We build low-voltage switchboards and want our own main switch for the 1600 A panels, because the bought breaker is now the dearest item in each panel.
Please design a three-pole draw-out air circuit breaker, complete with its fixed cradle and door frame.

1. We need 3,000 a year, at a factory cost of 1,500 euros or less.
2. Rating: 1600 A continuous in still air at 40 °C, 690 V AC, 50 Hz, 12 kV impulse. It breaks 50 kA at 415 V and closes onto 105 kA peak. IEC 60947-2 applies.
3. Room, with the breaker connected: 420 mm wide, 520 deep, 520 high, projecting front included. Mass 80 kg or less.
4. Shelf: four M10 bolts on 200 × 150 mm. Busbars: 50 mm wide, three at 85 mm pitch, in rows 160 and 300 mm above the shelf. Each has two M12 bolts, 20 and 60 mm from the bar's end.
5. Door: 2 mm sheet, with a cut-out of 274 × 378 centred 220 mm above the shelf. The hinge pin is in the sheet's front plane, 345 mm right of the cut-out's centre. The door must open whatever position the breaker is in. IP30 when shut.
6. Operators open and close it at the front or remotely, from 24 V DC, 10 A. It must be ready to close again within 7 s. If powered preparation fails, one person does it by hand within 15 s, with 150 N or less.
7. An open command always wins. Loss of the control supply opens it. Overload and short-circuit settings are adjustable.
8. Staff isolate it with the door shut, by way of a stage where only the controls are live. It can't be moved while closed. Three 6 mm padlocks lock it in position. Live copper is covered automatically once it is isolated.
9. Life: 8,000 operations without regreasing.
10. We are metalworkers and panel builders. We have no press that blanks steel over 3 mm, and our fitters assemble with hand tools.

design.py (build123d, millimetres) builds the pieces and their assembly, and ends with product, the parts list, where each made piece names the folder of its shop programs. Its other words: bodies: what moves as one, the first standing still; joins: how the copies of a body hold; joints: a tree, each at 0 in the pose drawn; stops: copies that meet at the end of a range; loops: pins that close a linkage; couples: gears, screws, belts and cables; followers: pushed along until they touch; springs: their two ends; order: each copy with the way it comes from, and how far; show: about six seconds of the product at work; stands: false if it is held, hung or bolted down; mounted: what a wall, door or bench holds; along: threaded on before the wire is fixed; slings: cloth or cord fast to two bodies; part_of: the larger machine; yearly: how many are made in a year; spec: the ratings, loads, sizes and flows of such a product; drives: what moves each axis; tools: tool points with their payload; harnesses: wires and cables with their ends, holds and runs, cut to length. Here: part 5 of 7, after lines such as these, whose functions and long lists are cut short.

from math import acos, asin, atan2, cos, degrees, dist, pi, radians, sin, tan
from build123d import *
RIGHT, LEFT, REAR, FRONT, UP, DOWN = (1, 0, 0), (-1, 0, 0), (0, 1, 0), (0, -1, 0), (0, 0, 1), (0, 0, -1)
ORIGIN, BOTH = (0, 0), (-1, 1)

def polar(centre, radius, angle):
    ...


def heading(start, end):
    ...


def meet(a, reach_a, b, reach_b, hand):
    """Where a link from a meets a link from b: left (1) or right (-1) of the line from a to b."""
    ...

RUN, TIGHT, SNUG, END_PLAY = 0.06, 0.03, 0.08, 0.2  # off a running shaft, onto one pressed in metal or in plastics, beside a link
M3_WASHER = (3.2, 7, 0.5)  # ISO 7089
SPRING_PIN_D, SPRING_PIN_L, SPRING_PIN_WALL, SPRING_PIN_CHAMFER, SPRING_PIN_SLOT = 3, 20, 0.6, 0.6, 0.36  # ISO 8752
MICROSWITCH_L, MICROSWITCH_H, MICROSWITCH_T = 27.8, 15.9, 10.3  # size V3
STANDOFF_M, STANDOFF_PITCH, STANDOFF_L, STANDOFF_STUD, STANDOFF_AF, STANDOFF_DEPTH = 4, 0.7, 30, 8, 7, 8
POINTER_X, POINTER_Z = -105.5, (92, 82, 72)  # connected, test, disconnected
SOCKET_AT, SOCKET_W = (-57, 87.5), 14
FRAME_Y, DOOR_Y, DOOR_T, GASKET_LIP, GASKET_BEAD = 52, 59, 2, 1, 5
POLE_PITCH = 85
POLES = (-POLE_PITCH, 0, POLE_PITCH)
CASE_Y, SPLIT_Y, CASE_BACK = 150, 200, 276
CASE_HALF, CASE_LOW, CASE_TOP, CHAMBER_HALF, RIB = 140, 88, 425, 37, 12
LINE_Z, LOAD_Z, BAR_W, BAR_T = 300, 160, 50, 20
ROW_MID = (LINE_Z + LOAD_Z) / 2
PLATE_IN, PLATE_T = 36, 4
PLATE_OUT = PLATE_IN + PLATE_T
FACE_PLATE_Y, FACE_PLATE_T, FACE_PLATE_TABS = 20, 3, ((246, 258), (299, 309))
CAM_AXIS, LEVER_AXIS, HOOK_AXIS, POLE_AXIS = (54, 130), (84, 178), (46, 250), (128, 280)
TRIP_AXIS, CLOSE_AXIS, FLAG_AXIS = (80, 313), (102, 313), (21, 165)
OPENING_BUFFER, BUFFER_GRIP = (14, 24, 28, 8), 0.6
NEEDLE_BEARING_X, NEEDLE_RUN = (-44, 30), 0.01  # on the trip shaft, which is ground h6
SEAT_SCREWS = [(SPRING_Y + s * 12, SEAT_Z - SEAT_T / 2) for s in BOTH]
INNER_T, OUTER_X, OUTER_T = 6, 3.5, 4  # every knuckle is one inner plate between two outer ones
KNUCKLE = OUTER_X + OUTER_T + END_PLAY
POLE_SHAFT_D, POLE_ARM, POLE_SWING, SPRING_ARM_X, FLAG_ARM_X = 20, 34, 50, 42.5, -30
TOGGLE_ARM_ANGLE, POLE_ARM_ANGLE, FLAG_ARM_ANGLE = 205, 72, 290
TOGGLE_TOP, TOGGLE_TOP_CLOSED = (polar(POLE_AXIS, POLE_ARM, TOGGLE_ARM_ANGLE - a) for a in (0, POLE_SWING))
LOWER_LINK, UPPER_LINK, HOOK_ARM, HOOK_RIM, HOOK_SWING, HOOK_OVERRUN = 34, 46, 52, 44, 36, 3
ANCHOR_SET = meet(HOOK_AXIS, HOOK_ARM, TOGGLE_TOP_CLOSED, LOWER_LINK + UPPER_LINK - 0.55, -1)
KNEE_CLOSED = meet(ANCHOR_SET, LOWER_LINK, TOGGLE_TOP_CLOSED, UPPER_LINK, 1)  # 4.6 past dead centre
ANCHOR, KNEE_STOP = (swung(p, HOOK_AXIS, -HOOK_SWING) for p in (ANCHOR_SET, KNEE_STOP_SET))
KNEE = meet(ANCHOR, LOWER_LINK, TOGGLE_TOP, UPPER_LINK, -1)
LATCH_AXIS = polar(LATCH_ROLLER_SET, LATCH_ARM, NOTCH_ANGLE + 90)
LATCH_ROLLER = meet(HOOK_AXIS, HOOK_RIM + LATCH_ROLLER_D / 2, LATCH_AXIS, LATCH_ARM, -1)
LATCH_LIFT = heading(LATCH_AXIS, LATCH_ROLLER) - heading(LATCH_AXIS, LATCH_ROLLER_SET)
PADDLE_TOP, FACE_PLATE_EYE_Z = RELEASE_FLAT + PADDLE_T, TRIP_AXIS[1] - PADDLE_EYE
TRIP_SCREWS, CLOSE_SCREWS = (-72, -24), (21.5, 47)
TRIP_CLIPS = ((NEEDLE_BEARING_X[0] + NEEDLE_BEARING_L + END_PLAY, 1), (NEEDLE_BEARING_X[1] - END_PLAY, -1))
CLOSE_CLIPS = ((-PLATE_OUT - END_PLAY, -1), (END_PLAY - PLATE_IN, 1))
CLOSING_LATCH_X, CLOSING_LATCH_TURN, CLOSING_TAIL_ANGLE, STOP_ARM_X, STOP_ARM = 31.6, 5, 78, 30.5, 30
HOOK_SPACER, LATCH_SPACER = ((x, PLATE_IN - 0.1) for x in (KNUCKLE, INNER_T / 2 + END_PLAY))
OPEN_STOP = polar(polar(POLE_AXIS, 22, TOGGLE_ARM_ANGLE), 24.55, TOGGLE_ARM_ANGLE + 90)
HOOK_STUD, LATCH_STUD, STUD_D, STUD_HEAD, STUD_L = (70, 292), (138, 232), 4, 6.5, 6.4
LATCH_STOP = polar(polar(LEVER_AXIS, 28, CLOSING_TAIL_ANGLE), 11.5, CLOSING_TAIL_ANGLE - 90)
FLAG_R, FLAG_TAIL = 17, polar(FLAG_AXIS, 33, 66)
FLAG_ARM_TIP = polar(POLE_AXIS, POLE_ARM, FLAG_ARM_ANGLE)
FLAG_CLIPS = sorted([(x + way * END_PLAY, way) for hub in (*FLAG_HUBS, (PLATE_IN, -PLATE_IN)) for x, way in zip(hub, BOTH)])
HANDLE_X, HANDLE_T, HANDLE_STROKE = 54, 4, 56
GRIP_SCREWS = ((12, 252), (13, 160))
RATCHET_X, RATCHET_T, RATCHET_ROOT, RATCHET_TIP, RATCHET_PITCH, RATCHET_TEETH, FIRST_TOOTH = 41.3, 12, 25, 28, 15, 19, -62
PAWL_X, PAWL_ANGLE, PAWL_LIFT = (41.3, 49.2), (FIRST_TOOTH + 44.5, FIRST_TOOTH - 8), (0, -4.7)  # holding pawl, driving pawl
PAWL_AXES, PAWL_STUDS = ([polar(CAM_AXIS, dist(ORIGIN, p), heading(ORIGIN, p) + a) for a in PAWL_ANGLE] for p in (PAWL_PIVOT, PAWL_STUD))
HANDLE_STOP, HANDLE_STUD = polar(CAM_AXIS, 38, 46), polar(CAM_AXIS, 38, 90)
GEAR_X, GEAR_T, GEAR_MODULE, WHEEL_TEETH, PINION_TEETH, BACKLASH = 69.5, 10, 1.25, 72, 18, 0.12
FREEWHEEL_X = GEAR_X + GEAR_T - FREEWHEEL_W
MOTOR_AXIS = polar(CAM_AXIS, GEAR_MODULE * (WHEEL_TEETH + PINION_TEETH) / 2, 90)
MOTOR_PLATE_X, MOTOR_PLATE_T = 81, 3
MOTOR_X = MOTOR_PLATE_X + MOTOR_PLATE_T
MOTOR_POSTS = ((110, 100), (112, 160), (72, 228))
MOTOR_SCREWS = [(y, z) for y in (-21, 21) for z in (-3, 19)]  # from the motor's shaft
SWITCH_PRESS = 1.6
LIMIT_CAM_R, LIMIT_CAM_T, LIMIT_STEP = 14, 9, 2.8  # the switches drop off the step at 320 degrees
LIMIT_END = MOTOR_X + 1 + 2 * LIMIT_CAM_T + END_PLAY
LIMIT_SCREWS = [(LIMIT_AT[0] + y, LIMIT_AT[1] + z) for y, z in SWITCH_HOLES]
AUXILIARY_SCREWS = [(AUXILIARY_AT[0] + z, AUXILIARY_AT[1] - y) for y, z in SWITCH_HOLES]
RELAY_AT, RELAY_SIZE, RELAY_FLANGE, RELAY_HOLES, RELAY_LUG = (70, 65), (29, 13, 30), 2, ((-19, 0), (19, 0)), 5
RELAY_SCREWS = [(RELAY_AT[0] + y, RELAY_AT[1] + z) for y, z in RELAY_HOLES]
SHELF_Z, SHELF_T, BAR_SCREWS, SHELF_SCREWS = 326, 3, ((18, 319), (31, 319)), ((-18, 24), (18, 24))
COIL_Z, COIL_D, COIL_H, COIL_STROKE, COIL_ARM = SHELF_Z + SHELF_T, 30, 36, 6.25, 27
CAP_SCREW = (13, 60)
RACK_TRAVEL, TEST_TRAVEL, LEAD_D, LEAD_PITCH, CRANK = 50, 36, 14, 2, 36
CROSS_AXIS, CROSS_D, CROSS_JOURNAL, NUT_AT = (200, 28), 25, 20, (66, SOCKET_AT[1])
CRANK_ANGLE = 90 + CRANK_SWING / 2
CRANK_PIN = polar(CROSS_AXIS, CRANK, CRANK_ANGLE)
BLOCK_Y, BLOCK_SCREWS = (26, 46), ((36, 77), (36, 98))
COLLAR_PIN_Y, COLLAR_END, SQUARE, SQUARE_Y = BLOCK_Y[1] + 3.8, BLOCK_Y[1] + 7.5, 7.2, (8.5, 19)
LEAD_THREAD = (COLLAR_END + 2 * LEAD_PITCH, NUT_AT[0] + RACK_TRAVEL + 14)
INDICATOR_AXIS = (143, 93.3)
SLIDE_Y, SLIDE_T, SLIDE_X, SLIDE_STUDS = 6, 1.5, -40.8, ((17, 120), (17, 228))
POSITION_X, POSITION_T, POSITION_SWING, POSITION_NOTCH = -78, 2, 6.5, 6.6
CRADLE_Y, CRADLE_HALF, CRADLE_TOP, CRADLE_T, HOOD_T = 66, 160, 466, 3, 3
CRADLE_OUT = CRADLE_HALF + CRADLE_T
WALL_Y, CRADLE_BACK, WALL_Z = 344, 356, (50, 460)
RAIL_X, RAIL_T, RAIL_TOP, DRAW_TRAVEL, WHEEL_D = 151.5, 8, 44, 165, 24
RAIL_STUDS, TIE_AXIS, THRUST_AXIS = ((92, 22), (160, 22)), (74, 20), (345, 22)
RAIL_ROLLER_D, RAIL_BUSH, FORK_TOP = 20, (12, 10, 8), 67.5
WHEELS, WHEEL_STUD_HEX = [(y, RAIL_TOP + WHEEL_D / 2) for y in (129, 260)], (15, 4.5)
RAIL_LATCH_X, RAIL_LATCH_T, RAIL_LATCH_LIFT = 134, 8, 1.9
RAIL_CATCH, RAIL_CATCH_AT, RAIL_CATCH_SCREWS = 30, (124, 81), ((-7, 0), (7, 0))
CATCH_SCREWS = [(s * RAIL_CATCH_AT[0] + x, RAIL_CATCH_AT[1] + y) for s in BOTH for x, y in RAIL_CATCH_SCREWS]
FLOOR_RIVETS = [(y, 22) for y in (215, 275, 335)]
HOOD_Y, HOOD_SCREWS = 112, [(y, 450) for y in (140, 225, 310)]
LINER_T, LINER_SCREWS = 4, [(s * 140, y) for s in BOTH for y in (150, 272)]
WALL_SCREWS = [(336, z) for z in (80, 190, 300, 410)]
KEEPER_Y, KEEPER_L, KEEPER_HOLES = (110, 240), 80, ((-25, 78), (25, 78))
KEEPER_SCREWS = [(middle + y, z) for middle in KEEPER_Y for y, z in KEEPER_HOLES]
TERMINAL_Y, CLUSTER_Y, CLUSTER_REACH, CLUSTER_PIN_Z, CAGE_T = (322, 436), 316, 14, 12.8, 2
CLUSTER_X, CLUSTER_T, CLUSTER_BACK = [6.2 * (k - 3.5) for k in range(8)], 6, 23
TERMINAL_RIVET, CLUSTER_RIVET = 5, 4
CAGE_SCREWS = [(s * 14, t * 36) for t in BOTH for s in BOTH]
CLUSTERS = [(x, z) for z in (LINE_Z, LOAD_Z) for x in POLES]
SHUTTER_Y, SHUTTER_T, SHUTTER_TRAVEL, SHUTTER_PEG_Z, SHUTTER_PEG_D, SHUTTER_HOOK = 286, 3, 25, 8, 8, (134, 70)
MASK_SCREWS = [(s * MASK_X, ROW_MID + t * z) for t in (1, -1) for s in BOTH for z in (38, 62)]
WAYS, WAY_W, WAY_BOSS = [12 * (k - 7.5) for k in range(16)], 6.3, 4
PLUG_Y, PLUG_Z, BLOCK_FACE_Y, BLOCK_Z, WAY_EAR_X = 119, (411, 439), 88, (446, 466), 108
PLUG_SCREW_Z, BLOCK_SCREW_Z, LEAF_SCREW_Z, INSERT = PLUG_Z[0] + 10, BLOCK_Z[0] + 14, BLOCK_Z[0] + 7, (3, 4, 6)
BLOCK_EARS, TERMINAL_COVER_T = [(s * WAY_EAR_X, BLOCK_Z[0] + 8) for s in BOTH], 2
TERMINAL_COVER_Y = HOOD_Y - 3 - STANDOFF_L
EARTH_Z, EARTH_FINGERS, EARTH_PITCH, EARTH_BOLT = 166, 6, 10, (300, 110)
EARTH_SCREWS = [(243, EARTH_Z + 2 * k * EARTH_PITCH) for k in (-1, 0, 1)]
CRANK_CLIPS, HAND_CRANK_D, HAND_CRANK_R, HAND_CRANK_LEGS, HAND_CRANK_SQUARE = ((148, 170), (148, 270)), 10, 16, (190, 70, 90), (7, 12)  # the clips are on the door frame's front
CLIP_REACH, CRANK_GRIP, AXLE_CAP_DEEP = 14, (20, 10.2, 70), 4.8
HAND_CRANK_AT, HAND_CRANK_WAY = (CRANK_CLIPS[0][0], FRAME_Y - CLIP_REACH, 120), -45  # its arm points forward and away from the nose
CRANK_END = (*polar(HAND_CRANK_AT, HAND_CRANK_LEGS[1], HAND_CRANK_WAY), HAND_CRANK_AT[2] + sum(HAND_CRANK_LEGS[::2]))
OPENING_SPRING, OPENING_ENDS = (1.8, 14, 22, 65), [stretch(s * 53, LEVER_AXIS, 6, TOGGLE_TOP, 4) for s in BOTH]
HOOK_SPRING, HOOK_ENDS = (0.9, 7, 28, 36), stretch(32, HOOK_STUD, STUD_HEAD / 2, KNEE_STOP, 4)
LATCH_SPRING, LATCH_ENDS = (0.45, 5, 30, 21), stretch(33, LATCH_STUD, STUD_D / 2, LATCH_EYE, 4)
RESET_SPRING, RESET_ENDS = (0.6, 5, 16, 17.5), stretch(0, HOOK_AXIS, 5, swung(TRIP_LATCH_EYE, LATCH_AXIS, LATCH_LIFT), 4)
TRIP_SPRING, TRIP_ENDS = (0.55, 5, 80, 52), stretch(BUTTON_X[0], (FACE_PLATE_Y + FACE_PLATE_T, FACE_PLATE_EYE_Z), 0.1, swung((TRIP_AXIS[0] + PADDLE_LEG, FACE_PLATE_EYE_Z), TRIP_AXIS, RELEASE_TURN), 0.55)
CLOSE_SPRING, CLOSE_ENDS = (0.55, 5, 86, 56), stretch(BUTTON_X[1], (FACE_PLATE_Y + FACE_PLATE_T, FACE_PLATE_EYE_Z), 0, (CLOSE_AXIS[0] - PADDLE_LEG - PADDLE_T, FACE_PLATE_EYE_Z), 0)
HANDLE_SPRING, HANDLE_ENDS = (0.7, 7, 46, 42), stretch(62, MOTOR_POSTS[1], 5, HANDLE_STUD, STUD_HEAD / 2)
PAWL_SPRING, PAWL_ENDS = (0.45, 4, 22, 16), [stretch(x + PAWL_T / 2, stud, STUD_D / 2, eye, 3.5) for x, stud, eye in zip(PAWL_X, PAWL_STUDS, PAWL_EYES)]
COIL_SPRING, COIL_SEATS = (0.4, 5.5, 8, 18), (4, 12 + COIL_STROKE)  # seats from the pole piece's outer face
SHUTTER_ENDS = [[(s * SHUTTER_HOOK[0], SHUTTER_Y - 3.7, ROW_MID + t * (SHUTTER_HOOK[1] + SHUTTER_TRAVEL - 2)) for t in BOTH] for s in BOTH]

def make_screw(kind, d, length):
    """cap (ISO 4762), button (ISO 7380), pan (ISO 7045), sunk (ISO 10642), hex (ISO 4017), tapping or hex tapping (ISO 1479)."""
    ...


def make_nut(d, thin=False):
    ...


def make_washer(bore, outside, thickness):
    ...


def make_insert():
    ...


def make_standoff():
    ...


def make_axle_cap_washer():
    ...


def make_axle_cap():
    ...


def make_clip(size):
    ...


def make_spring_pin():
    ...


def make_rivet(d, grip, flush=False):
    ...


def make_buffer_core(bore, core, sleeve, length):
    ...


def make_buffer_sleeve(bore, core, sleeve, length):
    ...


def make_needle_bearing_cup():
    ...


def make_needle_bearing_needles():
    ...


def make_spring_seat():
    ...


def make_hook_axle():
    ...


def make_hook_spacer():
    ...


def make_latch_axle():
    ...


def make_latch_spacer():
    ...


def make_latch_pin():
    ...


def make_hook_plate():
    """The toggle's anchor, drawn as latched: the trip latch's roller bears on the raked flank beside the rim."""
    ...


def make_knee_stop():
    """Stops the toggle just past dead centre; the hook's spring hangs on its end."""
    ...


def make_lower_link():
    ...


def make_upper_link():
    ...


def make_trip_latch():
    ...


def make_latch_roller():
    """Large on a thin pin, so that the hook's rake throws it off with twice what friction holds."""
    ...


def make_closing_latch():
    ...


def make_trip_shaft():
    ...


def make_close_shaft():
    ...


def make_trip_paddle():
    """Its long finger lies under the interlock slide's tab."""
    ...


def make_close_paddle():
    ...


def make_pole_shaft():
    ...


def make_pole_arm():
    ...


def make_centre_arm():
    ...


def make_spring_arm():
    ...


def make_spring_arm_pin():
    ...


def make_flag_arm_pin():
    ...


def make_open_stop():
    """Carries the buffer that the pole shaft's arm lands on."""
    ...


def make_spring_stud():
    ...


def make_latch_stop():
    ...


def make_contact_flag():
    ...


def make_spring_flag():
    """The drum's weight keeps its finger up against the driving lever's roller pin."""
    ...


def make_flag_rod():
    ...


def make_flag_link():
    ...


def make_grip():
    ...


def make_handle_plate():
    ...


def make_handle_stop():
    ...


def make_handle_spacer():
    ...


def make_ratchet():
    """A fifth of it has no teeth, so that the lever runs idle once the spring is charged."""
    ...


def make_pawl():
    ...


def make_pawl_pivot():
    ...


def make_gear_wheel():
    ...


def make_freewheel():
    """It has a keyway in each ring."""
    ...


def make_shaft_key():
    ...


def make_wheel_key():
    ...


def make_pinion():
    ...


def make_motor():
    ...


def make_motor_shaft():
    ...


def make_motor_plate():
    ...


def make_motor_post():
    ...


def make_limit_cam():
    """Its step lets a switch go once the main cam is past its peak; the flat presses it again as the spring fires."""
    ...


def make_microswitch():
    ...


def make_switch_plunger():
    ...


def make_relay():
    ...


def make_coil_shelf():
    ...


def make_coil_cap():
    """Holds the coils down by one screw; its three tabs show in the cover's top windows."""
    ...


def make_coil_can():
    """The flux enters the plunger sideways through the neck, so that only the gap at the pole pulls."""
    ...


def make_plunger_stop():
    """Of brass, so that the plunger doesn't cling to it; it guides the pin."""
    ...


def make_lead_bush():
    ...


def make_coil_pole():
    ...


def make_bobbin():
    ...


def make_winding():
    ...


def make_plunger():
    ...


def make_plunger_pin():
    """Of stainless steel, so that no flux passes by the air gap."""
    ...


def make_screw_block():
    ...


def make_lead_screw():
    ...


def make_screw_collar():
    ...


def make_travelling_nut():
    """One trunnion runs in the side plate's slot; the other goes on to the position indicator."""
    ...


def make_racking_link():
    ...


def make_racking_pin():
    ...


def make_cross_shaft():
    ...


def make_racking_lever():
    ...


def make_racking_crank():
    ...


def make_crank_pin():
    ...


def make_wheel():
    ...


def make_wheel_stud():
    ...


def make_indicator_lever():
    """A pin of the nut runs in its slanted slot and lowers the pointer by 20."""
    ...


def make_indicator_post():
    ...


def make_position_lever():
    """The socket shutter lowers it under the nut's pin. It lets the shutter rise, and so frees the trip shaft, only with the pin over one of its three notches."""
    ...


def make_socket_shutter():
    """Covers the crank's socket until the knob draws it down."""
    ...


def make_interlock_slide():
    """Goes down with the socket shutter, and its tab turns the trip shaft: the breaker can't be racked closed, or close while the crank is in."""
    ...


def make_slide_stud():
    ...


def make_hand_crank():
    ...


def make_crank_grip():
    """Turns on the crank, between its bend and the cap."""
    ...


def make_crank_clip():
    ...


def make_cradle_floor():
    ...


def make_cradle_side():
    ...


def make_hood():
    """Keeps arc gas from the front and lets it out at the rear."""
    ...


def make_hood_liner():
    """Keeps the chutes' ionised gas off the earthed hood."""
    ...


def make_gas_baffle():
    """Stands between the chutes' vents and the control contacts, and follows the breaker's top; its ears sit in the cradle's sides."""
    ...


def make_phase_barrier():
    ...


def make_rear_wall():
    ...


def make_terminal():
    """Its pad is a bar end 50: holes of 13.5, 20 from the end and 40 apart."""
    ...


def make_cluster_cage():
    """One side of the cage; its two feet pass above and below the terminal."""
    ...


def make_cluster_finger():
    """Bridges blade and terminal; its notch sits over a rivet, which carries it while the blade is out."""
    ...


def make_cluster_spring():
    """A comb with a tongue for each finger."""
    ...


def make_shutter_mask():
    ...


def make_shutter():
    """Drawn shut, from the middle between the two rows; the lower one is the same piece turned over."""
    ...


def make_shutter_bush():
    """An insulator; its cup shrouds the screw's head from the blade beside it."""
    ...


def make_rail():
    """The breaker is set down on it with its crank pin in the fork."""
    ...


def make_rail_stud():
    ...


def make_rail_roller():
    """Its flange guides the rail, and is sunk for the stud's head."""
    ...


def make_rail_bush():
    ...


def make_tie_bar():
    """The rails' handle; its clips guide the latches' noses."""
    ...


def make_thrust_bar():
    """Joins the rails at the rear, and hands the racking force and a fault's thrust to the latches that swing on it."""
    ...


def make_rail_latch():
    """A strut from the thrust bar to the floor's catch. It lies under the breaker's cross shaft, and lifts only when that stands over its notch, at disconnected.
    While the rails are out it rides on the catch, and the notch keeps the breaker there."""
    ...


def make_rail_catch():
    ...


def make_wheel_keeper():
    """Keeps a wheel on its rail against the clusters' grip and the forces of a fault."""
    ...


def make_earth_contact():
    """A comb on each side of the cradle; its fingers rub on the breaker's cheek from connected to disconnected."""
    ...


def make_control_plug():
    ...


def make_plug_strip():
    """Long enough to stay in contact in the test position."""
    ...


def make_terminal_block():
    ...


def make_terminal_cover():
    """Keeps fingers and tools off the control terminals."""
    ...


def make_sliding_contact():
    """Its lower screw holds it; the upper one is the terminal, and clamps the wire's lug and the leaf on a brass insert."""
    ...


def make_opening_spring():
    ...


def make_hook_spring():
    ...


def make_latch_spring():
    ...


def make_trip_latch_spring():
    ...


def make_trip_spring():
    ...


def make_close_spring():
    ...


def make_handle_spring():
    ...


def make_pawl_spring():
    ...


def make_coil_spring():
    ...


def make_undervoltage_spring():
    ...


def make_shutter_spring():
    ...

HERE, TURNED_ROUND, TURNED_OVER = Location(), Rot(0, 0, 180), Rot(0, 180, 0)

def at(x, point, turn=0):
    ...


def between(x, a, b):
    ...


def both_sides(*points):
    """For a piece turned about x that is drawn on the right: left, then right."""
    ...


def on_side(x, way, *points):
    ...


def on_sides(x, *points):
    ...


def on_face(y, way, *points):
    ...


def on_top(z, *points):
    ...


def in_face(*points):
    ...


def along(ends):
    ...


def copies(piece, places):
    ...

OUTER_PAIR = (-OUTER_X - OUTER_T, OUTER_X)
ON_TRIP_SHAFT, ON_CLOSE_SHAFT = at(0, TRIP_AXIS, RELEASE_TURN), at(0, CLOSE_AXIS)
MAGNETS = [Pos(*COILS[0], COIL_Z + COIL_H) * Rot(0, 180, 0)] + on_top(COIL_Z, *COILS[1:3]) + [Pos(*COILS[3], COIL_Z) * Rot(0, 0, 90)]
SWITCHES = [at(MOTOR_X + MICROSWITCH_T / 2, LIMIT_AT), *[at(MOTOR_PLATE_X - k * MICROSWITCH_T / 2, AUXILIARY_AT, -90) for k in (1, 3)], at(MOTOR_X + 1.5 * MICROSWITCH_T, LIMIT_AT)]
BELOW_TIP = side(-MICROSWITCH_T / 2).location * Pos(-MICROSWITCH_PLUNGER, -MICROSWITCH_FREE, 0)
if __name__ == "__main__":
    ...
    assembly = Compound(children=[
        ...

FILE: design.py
        HERE * make_spring_seat(),  # Spring seat-1
        *copies(make_screw("sunk", 5, 16), on_sides(PLATE_OUT, *SEAT_SCREWS)),  # Seat screw
        *copies(make_hook_plate(), [at(x, HOOK_AXIS, -HOOK_SWING) for x in OUTER_PAIR]),  # Hook plate
        at(0, HOOK_AXIS) * make_hook_axle(),  # Hook axle-1
        *copies(make_hook_spacer(), [p * Pos(HOOK_SPACER[0], 0, 0) for p in both_sides(HOOK_AXIS)]),  # Hook spacer
        at(0, KNEE_STOP) * make_knee_stop(),  # Knee stop-1
        along(HOOK_ENDS) * make_hook_spring(),  # Hook spring-1
        between(-INNER_T / 2, ANCHOR, KNEE) * make_lower_link(),  # Lower link-1
        *copies(make_upper_link(), [between(x, KNEE, TOGGLE_TOP) for x in OUTER_PAIR]),  # Upper link
        at(0, LATCH_AXIS, LATCH_LIFT) * make_trip_latch(),  # Trip latch-1
        *copies(make_latch_roller(), [at(x, LATCH_ROLLER) for x in OUTER_PAIR]),  # Latch roller
        at(0, LATCH_ROLLER) * make_latch_pin(),  # Latch pin-1
        *copies(make_clip(4), on_side(KNUCKLE, 1, LATCH_ROLLER)),  # Latch pin clip
        along(RESET_ENDS) * make_trip_latch_spring(),  # Trip latch spring-1
        at(0, LATCH_AXIS) * make_latch_axle(),  # Latch axle-1
        *copies(make_latch_spacer(), [p * Pos(LATCH_SPACER[0], 0, 0) for p in both_sides(LATCH_AXIS)]),  # Latch spacer
        at(CLOSING_LATCH_X, LEVER_AXIS) * make_closing_latch(),  # Closing latch-1
        along(LATCH_ENDS) * make_latch_spring(),  # Latch spring-1
        ON_TRIP_SHAFT * make_trip_shaft(),  # Trip shaft-1
        ON_CLOSE_SHAFT * make_close_shaft(),  # Close shaft-1
        *copies(make_clip(9), [on_side(x, way, axis)[0] for axis, clips in ((TRIP_AXIS, TRIP_CLIPS), (CLOSE_AXIS, CLOSE_CLIPS)) for x, way in clips]),  # Release clip
        *copies(make_needle_bearing_cup(), [place for x in NEEDLE_BEARING_X for place in on_side(x, 1, TRIP_AXIS)]),  # Needle cup
        *copies(make_needle_bearing_needles(), [place for x in NEEDLE_BEARING_X for place in on_side(x, 1, TRIP_AXIS)]),  # Needle cage
        ON_TRIP_SHAFT * make_trip_paddle(),  # Trip paddle-1
        ON_CLOSE_SHAFT * make_close_paddle(),  # Close paddle-1
        *copies(make_screw("button", 4, 8), [p * Pos(x, 0, PADDLE_TOP) for p, screws in ((ON_TRIP_SHAFT, TRIP_SCREWS), (ON_CLOSE_SHAFT, CLOSE_SCREWS)) for x in screws]),  # Paddle screw
        along(TRIP_ENDS) * make_trip_spring(),  # Trip spring-1
        along(CLOSE_ENDS) * make_close_spring(),  # Close spring-1
        at(0, POLE_AXIS) * make_pole_shaft(),  # Pole shaft-1
        at(0, POLE_AXIS, POLE_ARM_ANGLE) * make_centre_arm(),  # Centre arm-1
        *copies(make_pole_arm(), [at(x, POLE_AXIS, POLE_ARM_ANGLE) for x in POLES[::2]]),  # Pole arm
        *copies(make_spring_arm(), [at(0, POLE_AXIS, TOGGLE_ARM_ANGLE) * turn * Pos(SPRING_ARM_X, 0, 0) for turn in (TURNED_OVER, HERE)] + [at(FLAG_ARM_X, POLE_AXIS, FLAG_ARM_ANGLE)]),  # Spring arm
        *copies(make_spring_arm_pin(), [p * Pos(SPRING_ARM_X, 0, 0) for p in both_sides(TOGGLE_TOP)]),  # Spring arm pin
        *copies(make_opening_spring(), map(along, OPENING_ENDS)),  # Opening spring
        *copies(make_open_stop(), [p * Pos(PLATE_OUT, 0, 0) for p in both_sides(OPEN_STOP)]),  # Open stop
        *copies(make_buffer_core(*OPENING_BUFFER), [p * Pos(PLATE_OUT + END_PLAY, 0, 0) for p in both_sides(OPEN_STOP)]),  # Opening buffer core
        *copies(make_buffer_sleeve(*OPENING_BUFFER), [p * Pos(PLATE_OUT + END_PLAY, 0, 0) for p in both_sides(OPEN_STOP)]),  # Opening buffer sleeve
        *copies(make_clip(12), on_sides(PLATE_OUT + OPENING_BUFFER[3] + 2 * END_PLAY, OPEN_STOP)),  # Buffer clip
        *copies(make_spring_stud(), [at(PLATE_IN, p) * TURNED_ROUND for p in (HOOK_STUD, LATCH_STUD)]
                + [at(PLATE_OUT, PAWL_STUDS[0]), at(HANDLE_X, PAWL_STUDS[1]) * TURNED_ROUND, at(HANDLE_X + HANDLE_T, HANDLE_STUD)]),  # Spring stud
        at(PLATE_IN, LATCH_STOP) * TURNED_ROUND * make_latch_stop(),  # Latch stop-1
        at(0, FLAG_AXIS) * make_contact_flag(),  # Contact flag-1
        at(0, FLAG_AXIS) * make_spring_flag(),  # Spring flag-1
        at(0, FLAG_AXIS) * make_flag_rod(),  # Flag rod-1
        *copies(make_clip(4), [on_side(x, way, FLAG_AXIS)[0] for x, way in FLAG_CLIPS]),  # Flag clip
        at(FLAG_ARM_X, FLAG_ARM_TIP) * make_flag_arm_pin(),  # Flag arm pin-1
        between(-35.2, FLAG_TAIL, FLAG_ARM_TIP) * make_flag_link(),  # Flag link-1

        at(0, CAM_AXIS) * make_grip(),  # Grip-1
        at(0, CAM_AXIS) * make_handle_plate(),  # Handle plate-1
        *copies(make_screw("tapping", 2.9, 9.5), on_side(HANDLE_X + HANDLE_T, 1, *GRIP_SCREWS)),  # Grip screw
        at(0, HANDLE_STOP) * make_handle_stop(),  # Handle stop-1
        at(HANDLE_X + HANDLE_T + END_PLAY, CAM_AXIS) * make_handle_spacer(),  # Handle spacer-1
        along(HANDLE_ENDS) * make_handle_spring(),  # Handle spring-1
        at(RATCHET_X, CAM_AXIS) * make_ratchet(),  # Ratchet-1
        *copies(make_pawl(), [at(x, p, a + lift) for x, p, a, lift in zip(PAWL_X, PAWL_AXES, PAWL_ANGLE, PAWL_LIFT)]),  # Pawl
        *copies(make_pawl_pivot(), [at(PLATE_OUT, PAWL_AXES[0]), at(HANDLE_X, PAWL_AXES[1]) * TURNED_ROUND]),  # Pawl pivot
        *copies(make_pawl_spring(), map(along, PAWL_ENDS)),  # Pawl spring
        at(GEAR_X, CAM_AXIS) * make_gear_wheel(),  # Gear wheel-1
        at(FREEWHEEL_X, CAM_AXIS) * make_freewheel(),  # Freewheel-1
        at(0, CAM_AXIS) * make_shaft_key(),  # Shaft key-1
        at(GEAR_X, CAM_AXIS) * make_wheel_key(),  # Wheel key-1
        at(GEAR_X, MOTOR_AXIS) * make_pinion(),  # Pinion-1
        at(MOTOR_X, MOTOR_AXIS) * make_motor(),  # Motor-1
        at(MOTOR_X, MOTOR_AXIS) * make_motor_shaft(),  # Motor shaft-1
        *copies(make_screw("button", 4, 10), on_side(MOTOR_PLATE_X, -1, *[(MOTOR_AXIS[0] + y, MOTOR_AXIS[1] + z) for y, z in MOTOR_SCREWS])),  # Motor screw
        HERE * make_motor_plate(),  # Motor plate-1
        *copies(make_motor_post(), [at(0, p) for p in MOTOR_POSTS]),  # Motor post
        *copies(make_screw("button", 5, 12), on_side(MOTOR_X, 1, *MOTOR_POSTS)),  # Motor plate screw
        *copies(make_limit_cam(), [at(MOTOR_X + 1 + x, CAM_AXIS) for x in (0, LIMIT_CAM_T)]),  # Limit cam
        *copies(make_clip(9), on_side(LIMIT_END, 1, CAM_AXIS)),  # Limit cam clip
        *copies(make_microswitch(), [p * BELOW_TIP for p in SWITCHES]),  # Microswitch
        *copies(make_switch_plunger(), [p * Pos(0, 0, -pressed) * BELOW_TIP for p, pressed in zip(SWITCHES, (SWITCH_PRESS, 0, 0, SWITCH_PRESS))]),  # Switch plunger
        *copies(make_washer(*M3_WASHER), on_side(MOTOR_X + 2 * MICROSWITCH_T, 1, *LIMIT_SCREWS)),  # Limit washer
        *copies(make_screw("cap", 3, 25), on_side(MOTOR_X + 2 * MICROSWITCH_T + M3_WASHER[2], 1, *LIMIT_SCREWS)),  # Limit switch screw
        *copies(make_screw("cap", 3, 25), on_side(MOTOR_PLATE_X - 2 * MICROSWITCH_T, -1, *AUXILIARY_SCREWS)),  # Auxiliary switch screw

        at(PLATE_OUT, RELAY_AT) * make_relay(),  # Anti-pump relay-1
        *copies(make_screw("pan", 3, 6), on_side(PLATE_OUT + RELAY_FLANGE, 1, *RELAY_SCREWS)),  # Relay screw

        HERE * make_coil_shelf(),  # Coil shelf-1
        *copies(make_screw("cap", 4, 12), on_top(COIL_Z, *SHELF_SCREWS)),  # Shelf screw
        HERE * make_coil_cap(),  # Coil cap-1
        *copies(make_screw("cap", 4, 45), on_top(COIL_Z + COIL_H + 2.5, CAP_SCREW)),  # Coil cap screw
        *copies(make_coil_can(), MAGNETS),  # Coil can
        *copies(make_coil_pole(), MAGNETS),  # Coil pole
        *copies(make_plunger_stop(), MAGNETS),  # Plunger stop
        *copies(make_lead_bush(), [p * Pos(0, 0, COIL_H / 2) for p in MAGNETS]),  # Lead bush
        *copies(make_bobbin(), MAGNETS),  # Bobbin
        *copies(make_winding(), MAGNETS),  # Winding
        *copies(make_plunger(), MAGNETS),  # Plunger
        *copies(make_plunger_pin(), MAGNETS),  # Plunger pin
        MAGNETS[0] * Pos(0, 0, COIL_SEATS[0]) * make_undervoltage_spring(),  # Undervoltage spring-1
        *copies(make_coil_spring(), [p * Pos(0, 0, COIL_SEATS[0]) for p in MAGNETS[1:]]),  # Coil spring

        HERE * make_screw_block(),  # Screw block-1
        *copies(make_screw("sunk", 5, 12), on_side(-PLATE_IN, 1, *BLOCK_SCREWS)),  # Block screw
        *copies(make_lead_screw(), in_face(SOCKET_AT)),  # Lead screw
        *copies(make_screw_collar(), in_face(SOCKET_AT)),  # Screw collar
        *copies(make_spring_pin(), on_side(SOCKET_AT[0] + SPRING_PIN_L / 2, 1, (COLLAR_PIN_Y, SOCKET_AT[1]))),  # Collar pin
        at(SOCKET_AT[0], NUT_AT) * make_travelling_nut(),  # Travelling nut-1
        *copies(make_racking_link(), [between(SOCKET_AT[0] + x, NUT_AT, CRANK_PIN) for x in (-16.3, 12.3)]),  # Racking link
        at(SOCKET_AT[0], CRANK_PIN) * make_racking_pin(),  # Racking pin-1
        *copies(make_clip(6), on_side(SOCKET_AT[0] - 16.5, -1, NUT_AT, CRANK_PIN) + on_side(SOCKET_AT[0] + 16.5, 1, CRANK_PIN)),  # Racking clip
        at(0, CROSS_AXIS, CRANK_ANGLE) * make_cross_shaft(),  # Cross shaft-1
        at(SOCKET_AT[0], CROSS_AXIS, CRANK_ANGLE) * make_racking_lever(),  # Racking lever-1
        *copies(make_racking_crank(), [at(0, CROSS_AXIS, CRANK_ANGLE) * turn for turn in (TURNED_OVER, HERE)]),  # Racking crank
        *copies(make_crank_pin(), both_sides(CRANK_PIN)),  # Crank pin
        *copies(make_wheel(), both_sides(*WHEELS)),  # Wheel
        *copies(make_wheel_stud(), both_sides(*WHEELS)),  # Wheel stud
        *copies(make_nut(8), [p for s in BOTH for p in on_side(s * CASE_HALF, -s, *WHEELS)]),  # Wheel nut
        *copies(make_clip(8), on_sides(RAIL_X + 5.2, *WHEELS)),  # Wheel clip
        at(POINTER_X, INDICATOR_AXIS) * make_indicator_lever(),  # Indicator lever-1
        at(0, INDICATOR_AXIS) * make_indicator_post(),  # Indicator post-1
        *copies(make_clip(4), on_side(POINTER_X - SLIDE_T / 2 - END_PLAY, -1, INDICATOR_AXIS)),  # Indicator clip
        at(POSITION_X, INDICATOR_AXIS) * make_position_lever(),  # Position lever-1
        *copies(make_clip(6), on_side(POSITION_X - POSITION_T / 2 - END_PLAY, -1, INDICATOR_AXIS)),  # Position clip
        HERE * make_socket_shutter(),  # Socket shutter-1
        HERE * make_interlock_slide(),  # Interlock slide-1
        *copies(make_slide_stud(), [at(0, p) for p in SLIDE_STUDS]),  # Slide stud

        HERE * make_cradle_floor(),  # Cradle floor-1
        *copies(make_cradle_side(), [Pos(x, 0, 0) for x in (-CRADLE_OUT, CRADLE_HALF)]),  # Cradle side
        *copies(make_rivet(6, 2 * CRADLE_T, flush=True), on_sides(CRADLE_OUT + CRADLE_T, *FLOOR_RIVETS)),  # Floor rivet
        HERE * make_hood(),  # Hood-1
        *copies(make_screw("button", 5, 8), on_sides(CRADLE_OUT + HOOD_T, *HOOD_SCREWS)),  # Hood screw
        HERE * make_hood_liner(),  # Hood liner-1
        HERE * make_gas_baffle(),  # Gas baffle-1
        *copies(make_screw("tapping", 3.5, 9.5), on_top(CRADLE_TOP + HOOD_T, *LINER_SCREWS)),  # Liner screw
        HERE * make_rear_wall(),  # Rear wall-1
        *copies(make_phase_barrier(), [Pos(s * POLE_PITCH / 2, 0, 0) for s in BOTH]),  # Phase barrier
        *copies(make_screw("tapping", 4.8, 13), on_sides(CRADLE_OUT, *WALL_SCREWS)),  # Wall screw
        *copies(make_terminal(), in_face(*CLUSTERS)),  # Terminal
        *copies(make_cluster_cage(), [place * Rot(0, turn, 0) for place in in_face(*CLUSTERS) for turn in (0, 180)]),  # Cluster cage
        *copies(make_rivet(TERMINAL_RIVET, BAR_W + 2 * CAGE_T), [on_side(x + BAR_W / 2 + CAGE_T, 1, (CLUSTER_Y + CLUSTER_REACH, z))[0] for x, z in CLUSTERS]),  # Terminal rivet
        *copies(make_rivet(CLUSTER_RIVET, BAR_W + 2 * CAGE_T), [on_side(x + BAR_W / 2 + CAGE_T, 1, (CLUSTER_Y, z + s * CLUSTER_PIN_Z))[0] for x, z in CLUSTERS for s in BOTH]),  # Cluster rivet
        *copies(make_cluster_finger(), [Pos(x + u, CLUSTER_Y, z) * Rot(0, turn, 0) for x, z in CLUSTERS for turn in (0, 180) for u in CLUSTER_X]),  # Cluster finger
        *copies(make_cluster_spring(), [p * Rot(0, turn, 0) for p in in_face(*CLUSTERS) for turn in (0, 180)]),  # Cluster spring
        *copies(make_screw("tapping", 4.2, 13), on_face(WALL_Y - CAGE_T - 0.8, FRONT, *[(x + u, z + v) for x, z in CLUSTERS for u, v in CAGE_SCREWS])),  # Cage screw
        HERE * make_shutter_mask(),  # Shutter mask-1
        *copies(make_shutter(), [Pos(0, SHUTTER_Y, ROW_MID) * Rot(0, turn, 0) * Pos(0, 0, SHUTTER_TRAVEL) for turn in (0, 180)]),  # Shutter
        *copies(make_shutter_bush(), in_face(*MASK_SCREWS)),  # Shutter bush
        *copies(make_screw("tapping", 4.2, 19), on_face(SHUTTER_Y - 1.5, FRONT, *MASK_SCREWS)),  # Mask screw
        *copies(make_shutter_spring(), map(along, SHUTTER_ENDS)),  # Shutter spring
        *copies(make_rail(), [Pos(x, 0, 0) for x in (-RAIL_X - RAIL_T, RAIL_X)]),  # Rail
        *copies(make_rail_stud(), both_sides(*RAIL_STUDS)),  # Rail stud
        *copies(make_rail_roller(), both_sides(*RAIL_STUDS)),  # Rail roller
        *copies(make_rail_bush(), [p * Pos(CRADLE_HALF - END_PLAY - RAIL_BUSH[2], 0, 0) for p in both_sides(*RAIL_STUDS)]),  # Rail bush
        *copies(make_screw("button", 6, 16), on_sides(CRADLE_OUT + CRADLE_T, *RAIL_STUDS)),  # Rail screw
        at(0, TIE_AXIS) * make_tie_bar(),  # Tie bar-1
        at(0, THRUST_AXIS) * make_thrust_bar(),  # Thrust bar-1
        *copies(make_rail_latch(), [at(s * RAIL_LATCH_X, THRUST_AXIS) for s in BOTH]),  # Rail latch
        *copies(make_clip(12), on_sides(RAIL_LATCH_X + RAIL_LATCH_T / 2 + END_PLAY, THRUST_AXIS)),  # Thrust clip
        *copies(make_rail_catch(), on_top(CRADLE_T, *[(s * RAIL_CATCH_AT[0], RAIL_CATCH_AT[1]) for s in BOTH])),  # Rail catch
        *copies(make_screw("sunk", 5, 10), [p * TURNED_OVER for p in on_top(0, *CATCH_SCREWS)]),  # Catch screw
        *copies(make_clip(8), [on_side(s * RAIL_LATCH_X + way * (RAIL_LATCH_T / 2 + END_PLAY), way, TIE_AXIS)[0] for s in BOTH for way in BOTH]),  # Tie clip
        *copies(make_wheel_keeper(), [Pos(x, y, 0) for x in (-CRADLE_HALF, CRADLE_HALF - RAIL_T) for y in KEEPER_Y]),  # Wheel keeper
        *copies(make_screw("button", 6, 10), on_sides(CRADLE_OUT, *KEEPER_SCREWS)),  # Keeper screw
        *copies(make_earth_contact(), [Pos(0, 0, EARTH_Z) * turn for turn in (TURNED_OVER, HERE)]),  # Earth contact
        *copies(make_screw("button", 5, 6), [p for s in BOTH for p in on_side(s * (CRADLE_HALF - 0.8), -s, *EARTH_SCREWS)]),  # Earth contact screw
        *copies(make_screw("hex", 8, 30), on_side(-CRADLE_HALF, 1, EARTH_BOLT)),  # Earth bolt
        *copies(make_washer(8.4, 16, 1.6), on_side(-CRADLE_OUT, -1, EARTH_BOLT)),  # Earth washer
        *copies(make_nut(8), [on_side(-CRADLE_OUT - 1.6 - x, -1, EARTH_BOLT)[0] for x in (0, 6.8)]),  # Earth nut
        HERE * make_control_plug(),  # Control plug-1
        *copies(make_plug_strip(), [Pos(x, 0, 0) for x in WAYS]),  # Plug strip
        *copies(make_insert(), on_face(PLUG_Y, FRONT, *[(x, PLUG_SCREW_Z) for x in WAYS])),  # Plug insert
        *copies(make_screw("pan", 3, 6), on_face(PLUG_Y - 0.8, FRONT, *[(x, PLUG_SCREW_Z) for x in WAYS])),  # Strip screw
        *copies(make_screw("tapping", 4.2, 13), on_face(CASE_Y - 3, FRONT, *[(s * WAY_EAR_X, PLUG_Z[0] + 8) for s in BOTH])),  # Plug screw
        HERE * make_terminal_block(),  # Terminal block-1
        *copies(make_sliding_contact(), [Pos(x, 0, 0) for x in WAYS]),  # Sliding contact
        *copies(make_screw("tapping", 2.9, 6.5), on_face(BLOCK_FACE_Y - 0.5, FRONT, *[(x, LEAF_SCREW_Z) for x in WAYS])),  # Leaf screw
        *copies(make_insert(), on_face(BLOCK_FACE_Y, FRONT, *[(x, BLOCK_SCREW_Z) for x in WAYS])),  # Block insert
        *copies(make_washer(*M3_WASHER), on_face(BLOCK_FACE_Y - 0.5, FRONT, *[(x, BLOCK_SCREW_Z) for x in WAYS])),  # Terminal washer
        *copies(make_screw("pan", 3, 8), on_face(BLOCK_FACE_Y - 1, FRONT, *[(x, BLOCK_SCREW_Z) for x in WAYS])),  # Terminal screw
        *copies(make_standoff(), on_face(TERMINAL_COVER_Y + STANDOFF_L, FRONT, *BLOCK_EARS)),  # Standoff
        HERE * make_terminal_cover(),  # Terminal cover-1
        *copies(make_screw("button", 4, 8), on_face(TERMINAL_COVER_Y - TERMINAL_COVER_T, FRONT, *BLOCK_EARS)),  # Terminal cover screw
        Pos(*HAND_CRANK_AT) * Rot(0, 0, HAND_CRANK_WAY - 90) * make_hand_crank(),  # Hand crank-1
        Pos(*CRANK_END) * Pos(0, 0, -AXLE_CAP_DEEP - END_PLAY) * make_crank_grip(),  # Crank grip-1
        Pos(*CRANK_END) * Pos(0, 0, -AXLE_CAP_DEEP) * make_axle_cap_washer(),  # Axle cap washer-1
        Pos(*CRANK_END) * Pos(0, 0, -AXLE_CAP_DEEP) * make_axle_cap(),  # Axle cap-1
        *copies(make_crank_clip(), [Pos(x, FRAME_Y, z) * Rot(0, 0, -90) for x, z in CRANK_CLIPS]),  # Crank clip
        *copies(make_screw("tapping", 3.5, 9.5), on_face(FRAME_Y - 3, FRONT, *CRANK_CLIPS)),  # Crank clip screw
    ])


# ---- The product
def some(name, first, last=None):
    """some("Pin", 3) is Pin-1 to Pin-3, some("Pin", 2, 4) is Pin-2 to Pin-4."""
    return [f"{name}-{k}" for k in (range(1, first + 1) if last is None else range(first, last + 1))]


def share(name, each, k):
    """The copies that belong to the k-th pole, chute or cluster."""
    return some(name, each * (k - 1) + 1, each * k)


def made(material, finish, *names, **more):
    return {name: {"folder": name.lower().replace(" ", "_"), "material": material, "finish": finish, **more} for name in names}


def bought(what, *names, **more):
    return {name: {"bought": what, **more} for name in names}


def joined(kind, base, *names):
    return [[name, base, kind] for name in names]


def hinge(name, on, point, span=None, x=0, **more):
    """A hinge about x that moves the body of the same name."""
    return {"name": name, "type": "hinge", "on": on, "moves": name, "at": [x, *point], "axis": RIGHT, **({"range": span} if span else {}), **more}


def slide(name, on, point, axis, span, **more):
    return {"name": name, "type": "slide", "on": on, "moves": name, "at": point, "axis": axis, "range": span, **more}


def pinned(a, b, point, x=0, **more):
    return {"between": [a, b], "at": [x, *point], "axis": RIGHT, **more}


def follows(joint, toward, *pair):
    return {"joint": joint, "between": pair, "toward": toward}


def stop(joint, value, *pair):
    return {"joint": joint, "at": value, "between": pair}


def sprung(copy, a, b, ends):
    return {"copy": copy, "from": [a, ends[0]], "to": [b, ends[1]]}


def slant(angle):
    return [0, *polar(ORIGIN, 1, angle)]


def first(name):
    return {"put": [name]}


def put(way, travel, *names):
    return {"put": list(names), "from": way, "travel": travel}


def led(name, *moves):
    return {"put": [name], "path": moves}


def group(name, *steps):
    return {"group": name, "steps": list(steps)}


def within(step):
    return [name for inner in step["steps"] for name in within(inner)] if "group" in step else [name for name in step["put"] if name[0] != "@"]


IVORY, ZINC, HARD, SILVER = "#efe7d8 plastic", "zinc steel", "blackened steel", "silver"
THREE, FOUR, SIX, TEN = range(1, 4), range(1, 5), range(1, 7), range(1, 11)
COIL_NAMES = ("undervoltage release", "trip actuator", "shunt trip", "closing coil")
SWITCH_NAMES = ("limit switch", "auxiliary switch 1", "auxiliary switch 2", "ready switch")
TOGGLE_SET, TOGGLE_CLOSED = (heading(ANCHOR_SET, knee) - heading(ANCHOR, KNEE) - HOOK_SWING for knee in (meet(ANCHOR_SET, LOWER_LINK, TOGGLE_TOP, UPPER_LINK, -1), KNEE_CLOSED))

PIECES = {
    **made("PC V0", IVORY, "Front cover", "Door frame", "Lock blank", "Round blank", "Counter blank"),
    **made("PA6-GF30", IVORY, "Padlock hasp", "Shutter knob"),
    **made("rubber EPDM", "#2b2724 rubber", "Door gasket"),
    **made("polyester film", "#f1eae6 plastic", "Rating plate"),
    **made("PC V0", "#e01616 plastic", "Open button", folder="button"),
    **made("PC V0", "#0cb592 plastic", "Close button", folder="button"),
    **made("PC V0", "#1c4a90 plastic", "Reset bezel", "Pointer", "Seal tab"),
    **made("PC V0", "#0c8a24 plastic", "Contact flag"),
    **made("PC V0", "white plastic", "Spring flag"),
    **made("PC V0", "#c3c8d0 plastic", "Unit case", "Unit lid"),
    **made("PC V0", "#2c3444 plastic", "Coil cap"),
    **made("PC V0", "#c8402a plastic", "Shutter"),
    **made("silicone", "#3d4c7c rubber", "Keypad"),
    **made("FR4", "green", "Trip board"),
    **made("PC V0", "clear", "Terminal cover"),
    **made("acetal (POM)", "black plastic", "Crank grip"),
    **made("PA6-GF30", "#232226 plastic", "Grip"),
    **made("PBT-GF30 V0", "dark grey plastic", "Bobbin", "Control plug", "Terminal block", "Shutter bush"),
    **made("acetal (POM)", "white plastic", "Limit cam"),
    **made("SMC", "#4a4d50 plastic", "Front case", "Rear case", "Rear wall"),
    **made("BMC", "#2f3133 plastic", "Carrier", "Chute cover"),
    **made("GPO-3 laminate", "#8e3326 plastic", "Chute wall", "Chute filter", "Sensor cover", "Shutter mask", "Hood liner", "Gas baffle", "Phase barrier"),
    **made("G10 laminate", "#a9b57c plastic", "Pole link"),
    **made("copper ETP", SILVER, "Line conductor", "Load conductor", "Terminal", "Cluster finger"),
    **made("copper ETP", "copper", "Contact finger", "Arcing finger"),
    **made("copper ETP", "tin", "Earth strap"),
    **made("tungsten-copper contact", "#8a7a6c steel", "Arcing tip", "Arcing plate"),
    **made("silver contact AgSnO2", SILVER, "Fixed contact"),
    **made("silver contact AgNi", SILVER, "Contact tip"),
    **made("copper winding", "copper", "Winding"),
    **made("brass C260", SILVER, "Plug strip"),
    **made("phosphor bronze", SILVER, "Sliding contact", flexible=True),
    **made("copper CuCr1Zr", SILVER, "Earth contact", flexible=True),
    **made("phosphor bronze", "bronze", "Cam bush"),
    **made("brass C360", "brass", "Plunger stop"),
    **made("phosphor bronze", "bronze", "Travelling nut", threads=[{"male": False, "d": LEAD_D, "pitch": LEAD_PITCH, "from": [0, -12, 0], "to": [0, 12, 0]}]),
    **made("steel C45", ZINC, "Lead screw", threads=[{"male": True, "d": LEAD_D, "pitch": LEAD_PITCH, "from": [0, LEAD_THREAD[0], 0], "to": [0, LEAD_THREAD[1], 0]}]),
    **made("stainless steel 304", "stainless steel", "Cluster cage", "Finger pin", "Plunger pin"),
    **made("stainless spring steel 301", "stainless steel", "Cluster spring", flexible=True),
    **made("steel DC01", "nickel", "Splitter", "Arc runner"),
    **made("galvanised steel DX51D", ZINC, "Cradle floor", "Cradle side", "Hood", "Base plate", "Unit bracket", "Face plate", "Coil shelf", "Motor plate", "Socket shutter", "Interlock slide", "Indicator lever", "Position lever", "Flag link"),
    **made("mild steel S235", ZINC, "Top bar", "Spring seat", "Screw block", "Wheel keeper", "Rail catch", "Hand crank"),
    **made("structural steel S355", ZINC, "Pole shaft", "Centre arm", "Pole arm", "Spring arm", "Cross shaft", "Racking lever", "Racking crank", "Racking link", "Rail", "Rail latch", "Handle plate", "Upper link",
           "Left plate", "Right plate", "Cheek"),
    **made("case-hardening steel 16MnCr5", HARD, "Cam", "Stop arm", "Catch plate", "Hook plate", "Lower link", "Trip latch", "Closing latch", "Ratchet", "Pawl", "Trip shaft", "Close shaft", "Roller pin",
           "Kicker pin", "Head pin", "Kicker roller", "Spring roller", "Latch roller", "Latch pin"),
    **made("alloy steel 42CrMo4", HARD, "Lever plate", "Cam shaft", "Lever shaft", "Hook axle", "Latch axle", "Link pin", "Knee stop", "Racking pin", "Pinion"),
    **made("case-hardening steel 16MnCr5", HARD, "Pawl pivot", "Crank pin", set=True),
    **made("cold-heading steel C10C", ZINC, "Spring stud", "Latch stop", "Spring arm pin", set=True),
    **made("cold-heading steel C10C", ZINC, "Wheel stud", "Rail stud"),
    **made("structural steel S355", ZINC, "Handle stop", "Open stop", "Motor post", "Indicator post", set=True),
    **made("steel C45", HARD, "Gear wheel", "Spring head", "Spring guide"),
    **made("steel DC01", ZINC, "Trip paddle", "Close paddle"),
    **made("free-cutting steel 11SMnPb30", ZINC, "Open rod", "Close rod", "Frame post", "Cam spacer", "Flag arm pin", "Flag rod", "Handle spacer",
           "Coil can", "Coil pole", "Plunger", "Screw collar", "Wheel", "Rail roller", "Slide stud", "Tie bar", "Lever spacer", "Hook spacer", "Latch spacer"),
    **made("steel C45", ZINC, "Thrust bar"),
    **made("spring steel", "steel", "Closing spring", "Opening spring", "Contact spring", "Hook spring", "Latch spring", "Trip spring", "Close spring", "Button spring", "Handle spring", "Pawl spring",
           "Trip latch spring", "Coil spring", "Undervoltage spring", "Shutter spring"),
    **bought("flexible connector 50 x 15: six strands of tinned copper braid on one pressed foot, 1600 A", "Braid", material="copper braid", finish="copper", grams=310),
    **bought("current sensor 1600 A: air-core measuring coil and iron-core supply coil, window 50.5 x 20.5", "Current sensor", material="PBT", finish="black plastic", grams=420),
    **bought("graphic LCD module 128 x 64, 52 x 32, 3.3 V 0.03 W", "Display", material="glass", finish="#39423f plastic", grams=18),
    **bought("O-ring 12 x 1.5", "Knob ring", material="rubber NBR", finish="black rubber", grams=0.1),
    **bought("self-adhesive cable tie mount 13 x 13, four-way", "Tie mount", material="PA6", finish="white plastic", grams=0.3),
    **bought("grommet for a hole of 7 in 4 mm, bore 3", "Grommet", material="rubber EPDM", finish="black rubber", grams=0.4),
    **bought("potentiometer 10 x 10, 100 kohm, 10 detents, 24 V 0.1 W", "Dial switch", "Dial", material="PBT", finish="#4d4f70 plastic", grams=0.5),
    **bought("LED 3 mm on a spacer, 2 V 5 mA", "Lamp", material="epoxy", finish="#85858a plastic", grams=0.2),
    **bought("two-pole test socket 13 mm for boards, 24 V 1 A", "Test socket", material="PBT", finish="white plastic", grams=2),
    **bought("push switch 9 mm, momentary, 24 V 0.5 A", "Reset switch", material="PBT", finish="black plastic", grams=3,
             threads=[{"male": True, "d": 8, "pitch": 0.75, "from": [0, FACE_PLATE_Y, 0], "to": [0, 30, 0]}]),
    **bought("push switch 9 mm, momentary, 24 V 0.5 A", "Reset button", material="PBT", finish="#e01616 plastic", grams=0.5),
    **bought("snap-action microswitch V3, plunger, 10 A 250 V, tabs 4.8", "Microswitch", material="pbt", finish="black plastic", grams=6.1),
    **bought("snap-action microswitch V3, plunger, 10 A 250 V, tabs 4.8", "Switch plunger", material="pbt", finish="red plastic", grams=0.1),
    **bought("flange-mounted relay, coil 24 V DC 22 mA, one changeover contact 10 A 30 V DC, solder lugs", "Anti-pump relay", material="PBT", finish="black plastic", grams=20),
    **bought("worm gear motor 24 V 60 W, 45 rpm, 4 N m, shaft 10 mm", "Motor", material="steel and zinc", finish="grey zinc steel", grams=780,
             threads=[{"male": False, "d": 4, "pitch": 0.7, "from": [0, *p], "to": [8, *p]} for p in MOTOR_SCREWS]),
    **bought("worm gear motor 24 V 60 W, 45 rpm, 4 N m, shaft 10 mm", "Motor shaft", material="steel C45", finish="steel", grams=20),
    **bought("sprag freewheel CSK15PP with keyways, 15 x 35 x 11, 17 N m", "Freewheel", material="bearing steel", finish="steel", grams=60),
    **bought("parallel key DIN 6885-3 A 5 x 3 x 10", "Shaft key", material="steel C45", finish="steel", grams=1),
    **bought("parallel key DIN 6885 B 2 x 2 x 10", "Wheel key", material="steel C45", finish="steel", grams=0.3),
    **bought("needle track roller RSTO6, 10 x 19 x 9.8", "Cam roller", material="bearing steel", finish="steel", grams=13),
    **bought("drawn cup needle bearing HK1210, 12 x 16 x 10", "Needle cup", material="case-hardened sheet steel", finish="steel", grams=2.53),
    **bought("drawn cup needle bearing HK1210, 12 x 16 x 10", "Needle cage", material="bearing steel 100Cr6 needles in a steel cage", finish="steel", grams=2.07),
    **bought("wrapped composite bush 10 x 12 x 8, lined with PTFE", "Rail bush", material="steel, lined with bronze and PTFE", finish="steel", grams=2),
    **bought("rubber-metal bush 22 x 40 x 18, polyurethane 92 Shore A in a steel sleeve", "Closing buffer core", material="polyurethane rubber", finish="#b5772a rubber", grams=9),
    **bought("rubber-metal bush 22 x 40 x 18, polyurethane 92 Shore A in a steel sleeve", "Closing buffer sleeve", material="steel", finish="steel", grams=64),
    **bought("rubber-metal bush 14 x 28 x 8, NBR 85 Shore A in a steel sleeve", "Opening buffer core", material="rubber NBR", finish="black rubber", grams=3),
    **bought("rubber-metal bush 14 x 28 x 8, NBR 85 Shore A in a steel sleeve", "Opening buffer sleeve", material="steel", finish="steel", grams=10),
    **bought("tool clip for 10 mm, screwed", "Crank clip", material="PA6", finish="black plastic", grams=2),
    **bought("slotted spring pin ISO 8752 3 x 20, heavy duty, 6.32 kN", "Collar pin", material="spring steel", finish=HARD, grams=0.66, flexible=True),
    **bought("solid round-head rivet DIN 660 6 x 8, closed flush", "Floor rivet", material="steel", finish=ZINC, grams=3, set=True),
    **bought("insulating bush for a hole of 6, bore 4.4", "Lead bush", material="PA6", finish="white plastic", grams=0.1),
    **bought("push-on axle cap 10 mm, domed, steel", "Axle cap washer", material="spring steel", finish=ZINC, grams=0.41),
    **bought("push-on axle cap 10 mm, domed, steel", "Axle cap", material="zinc steel", finish=ZINC, grams=1.87),
    **bought("male-female hexagon standoff M4 x 30 + 8, 7 across flats, brass", "Standoff", material="brass", finish="nickel", grams=10.82,
             threads=[{"male": male, "d": STANDOFF_M, "pitch": STANDOFF_PITCH, "from": [0, 0, start], "to": [0, 0, end]}
                      for male, start, end in ((True, -1.5 * STANDOFF_PITCH, -STANDOFF_STUD), (False, STANDOFF_L, STANDOFF_L - STANDOFF_DEPTH))]),
    **bought("large or penny washer ISO7093 M3, 9 x 0.8, zinc steel", "Frame washer", material="steel", finish=ZINC, grams=0.35),
    **bought("conical spring washer DIN 6796 M8, 18 x 2, tightened flat", "Braid washer", material="spring steel", finish=ZINC, grams=3.1),
    **bought("RIVET 5x54", "Terminal rivet"),
    **bought("RIVET 4x54", "Cluster rivet"),
    **bought("DIN6799 4", "Rod clip", "Flag clip", "Indicator clip", "Latch pin clip"),
    **bought("DIN6799 6", "Link clip", "Racking clip", "Position clip"),
    **bought("DIN6799 8", "Roller clip", "Wheel clip", "Tie clip"),
    **bought("DIN6799 9", "Release clip", "Limit cam clip"),
    **bought("DIN6799 12", "Buffer clip", "Thrust clip"),
    **bought("INSERT M3x6", "Plug insert", "Block insert"),
    **bought("TAPPING 2.9x6.5", "Leaf screw"),
    **bought("TAPPING 2.9x8", "Frame screw", hosted=True),
    **bought("TAPPING 2.9x9.5", "Grip screw", "Board screw"),
    **bought("TAPPING 2.9x32", "Unit screw"),
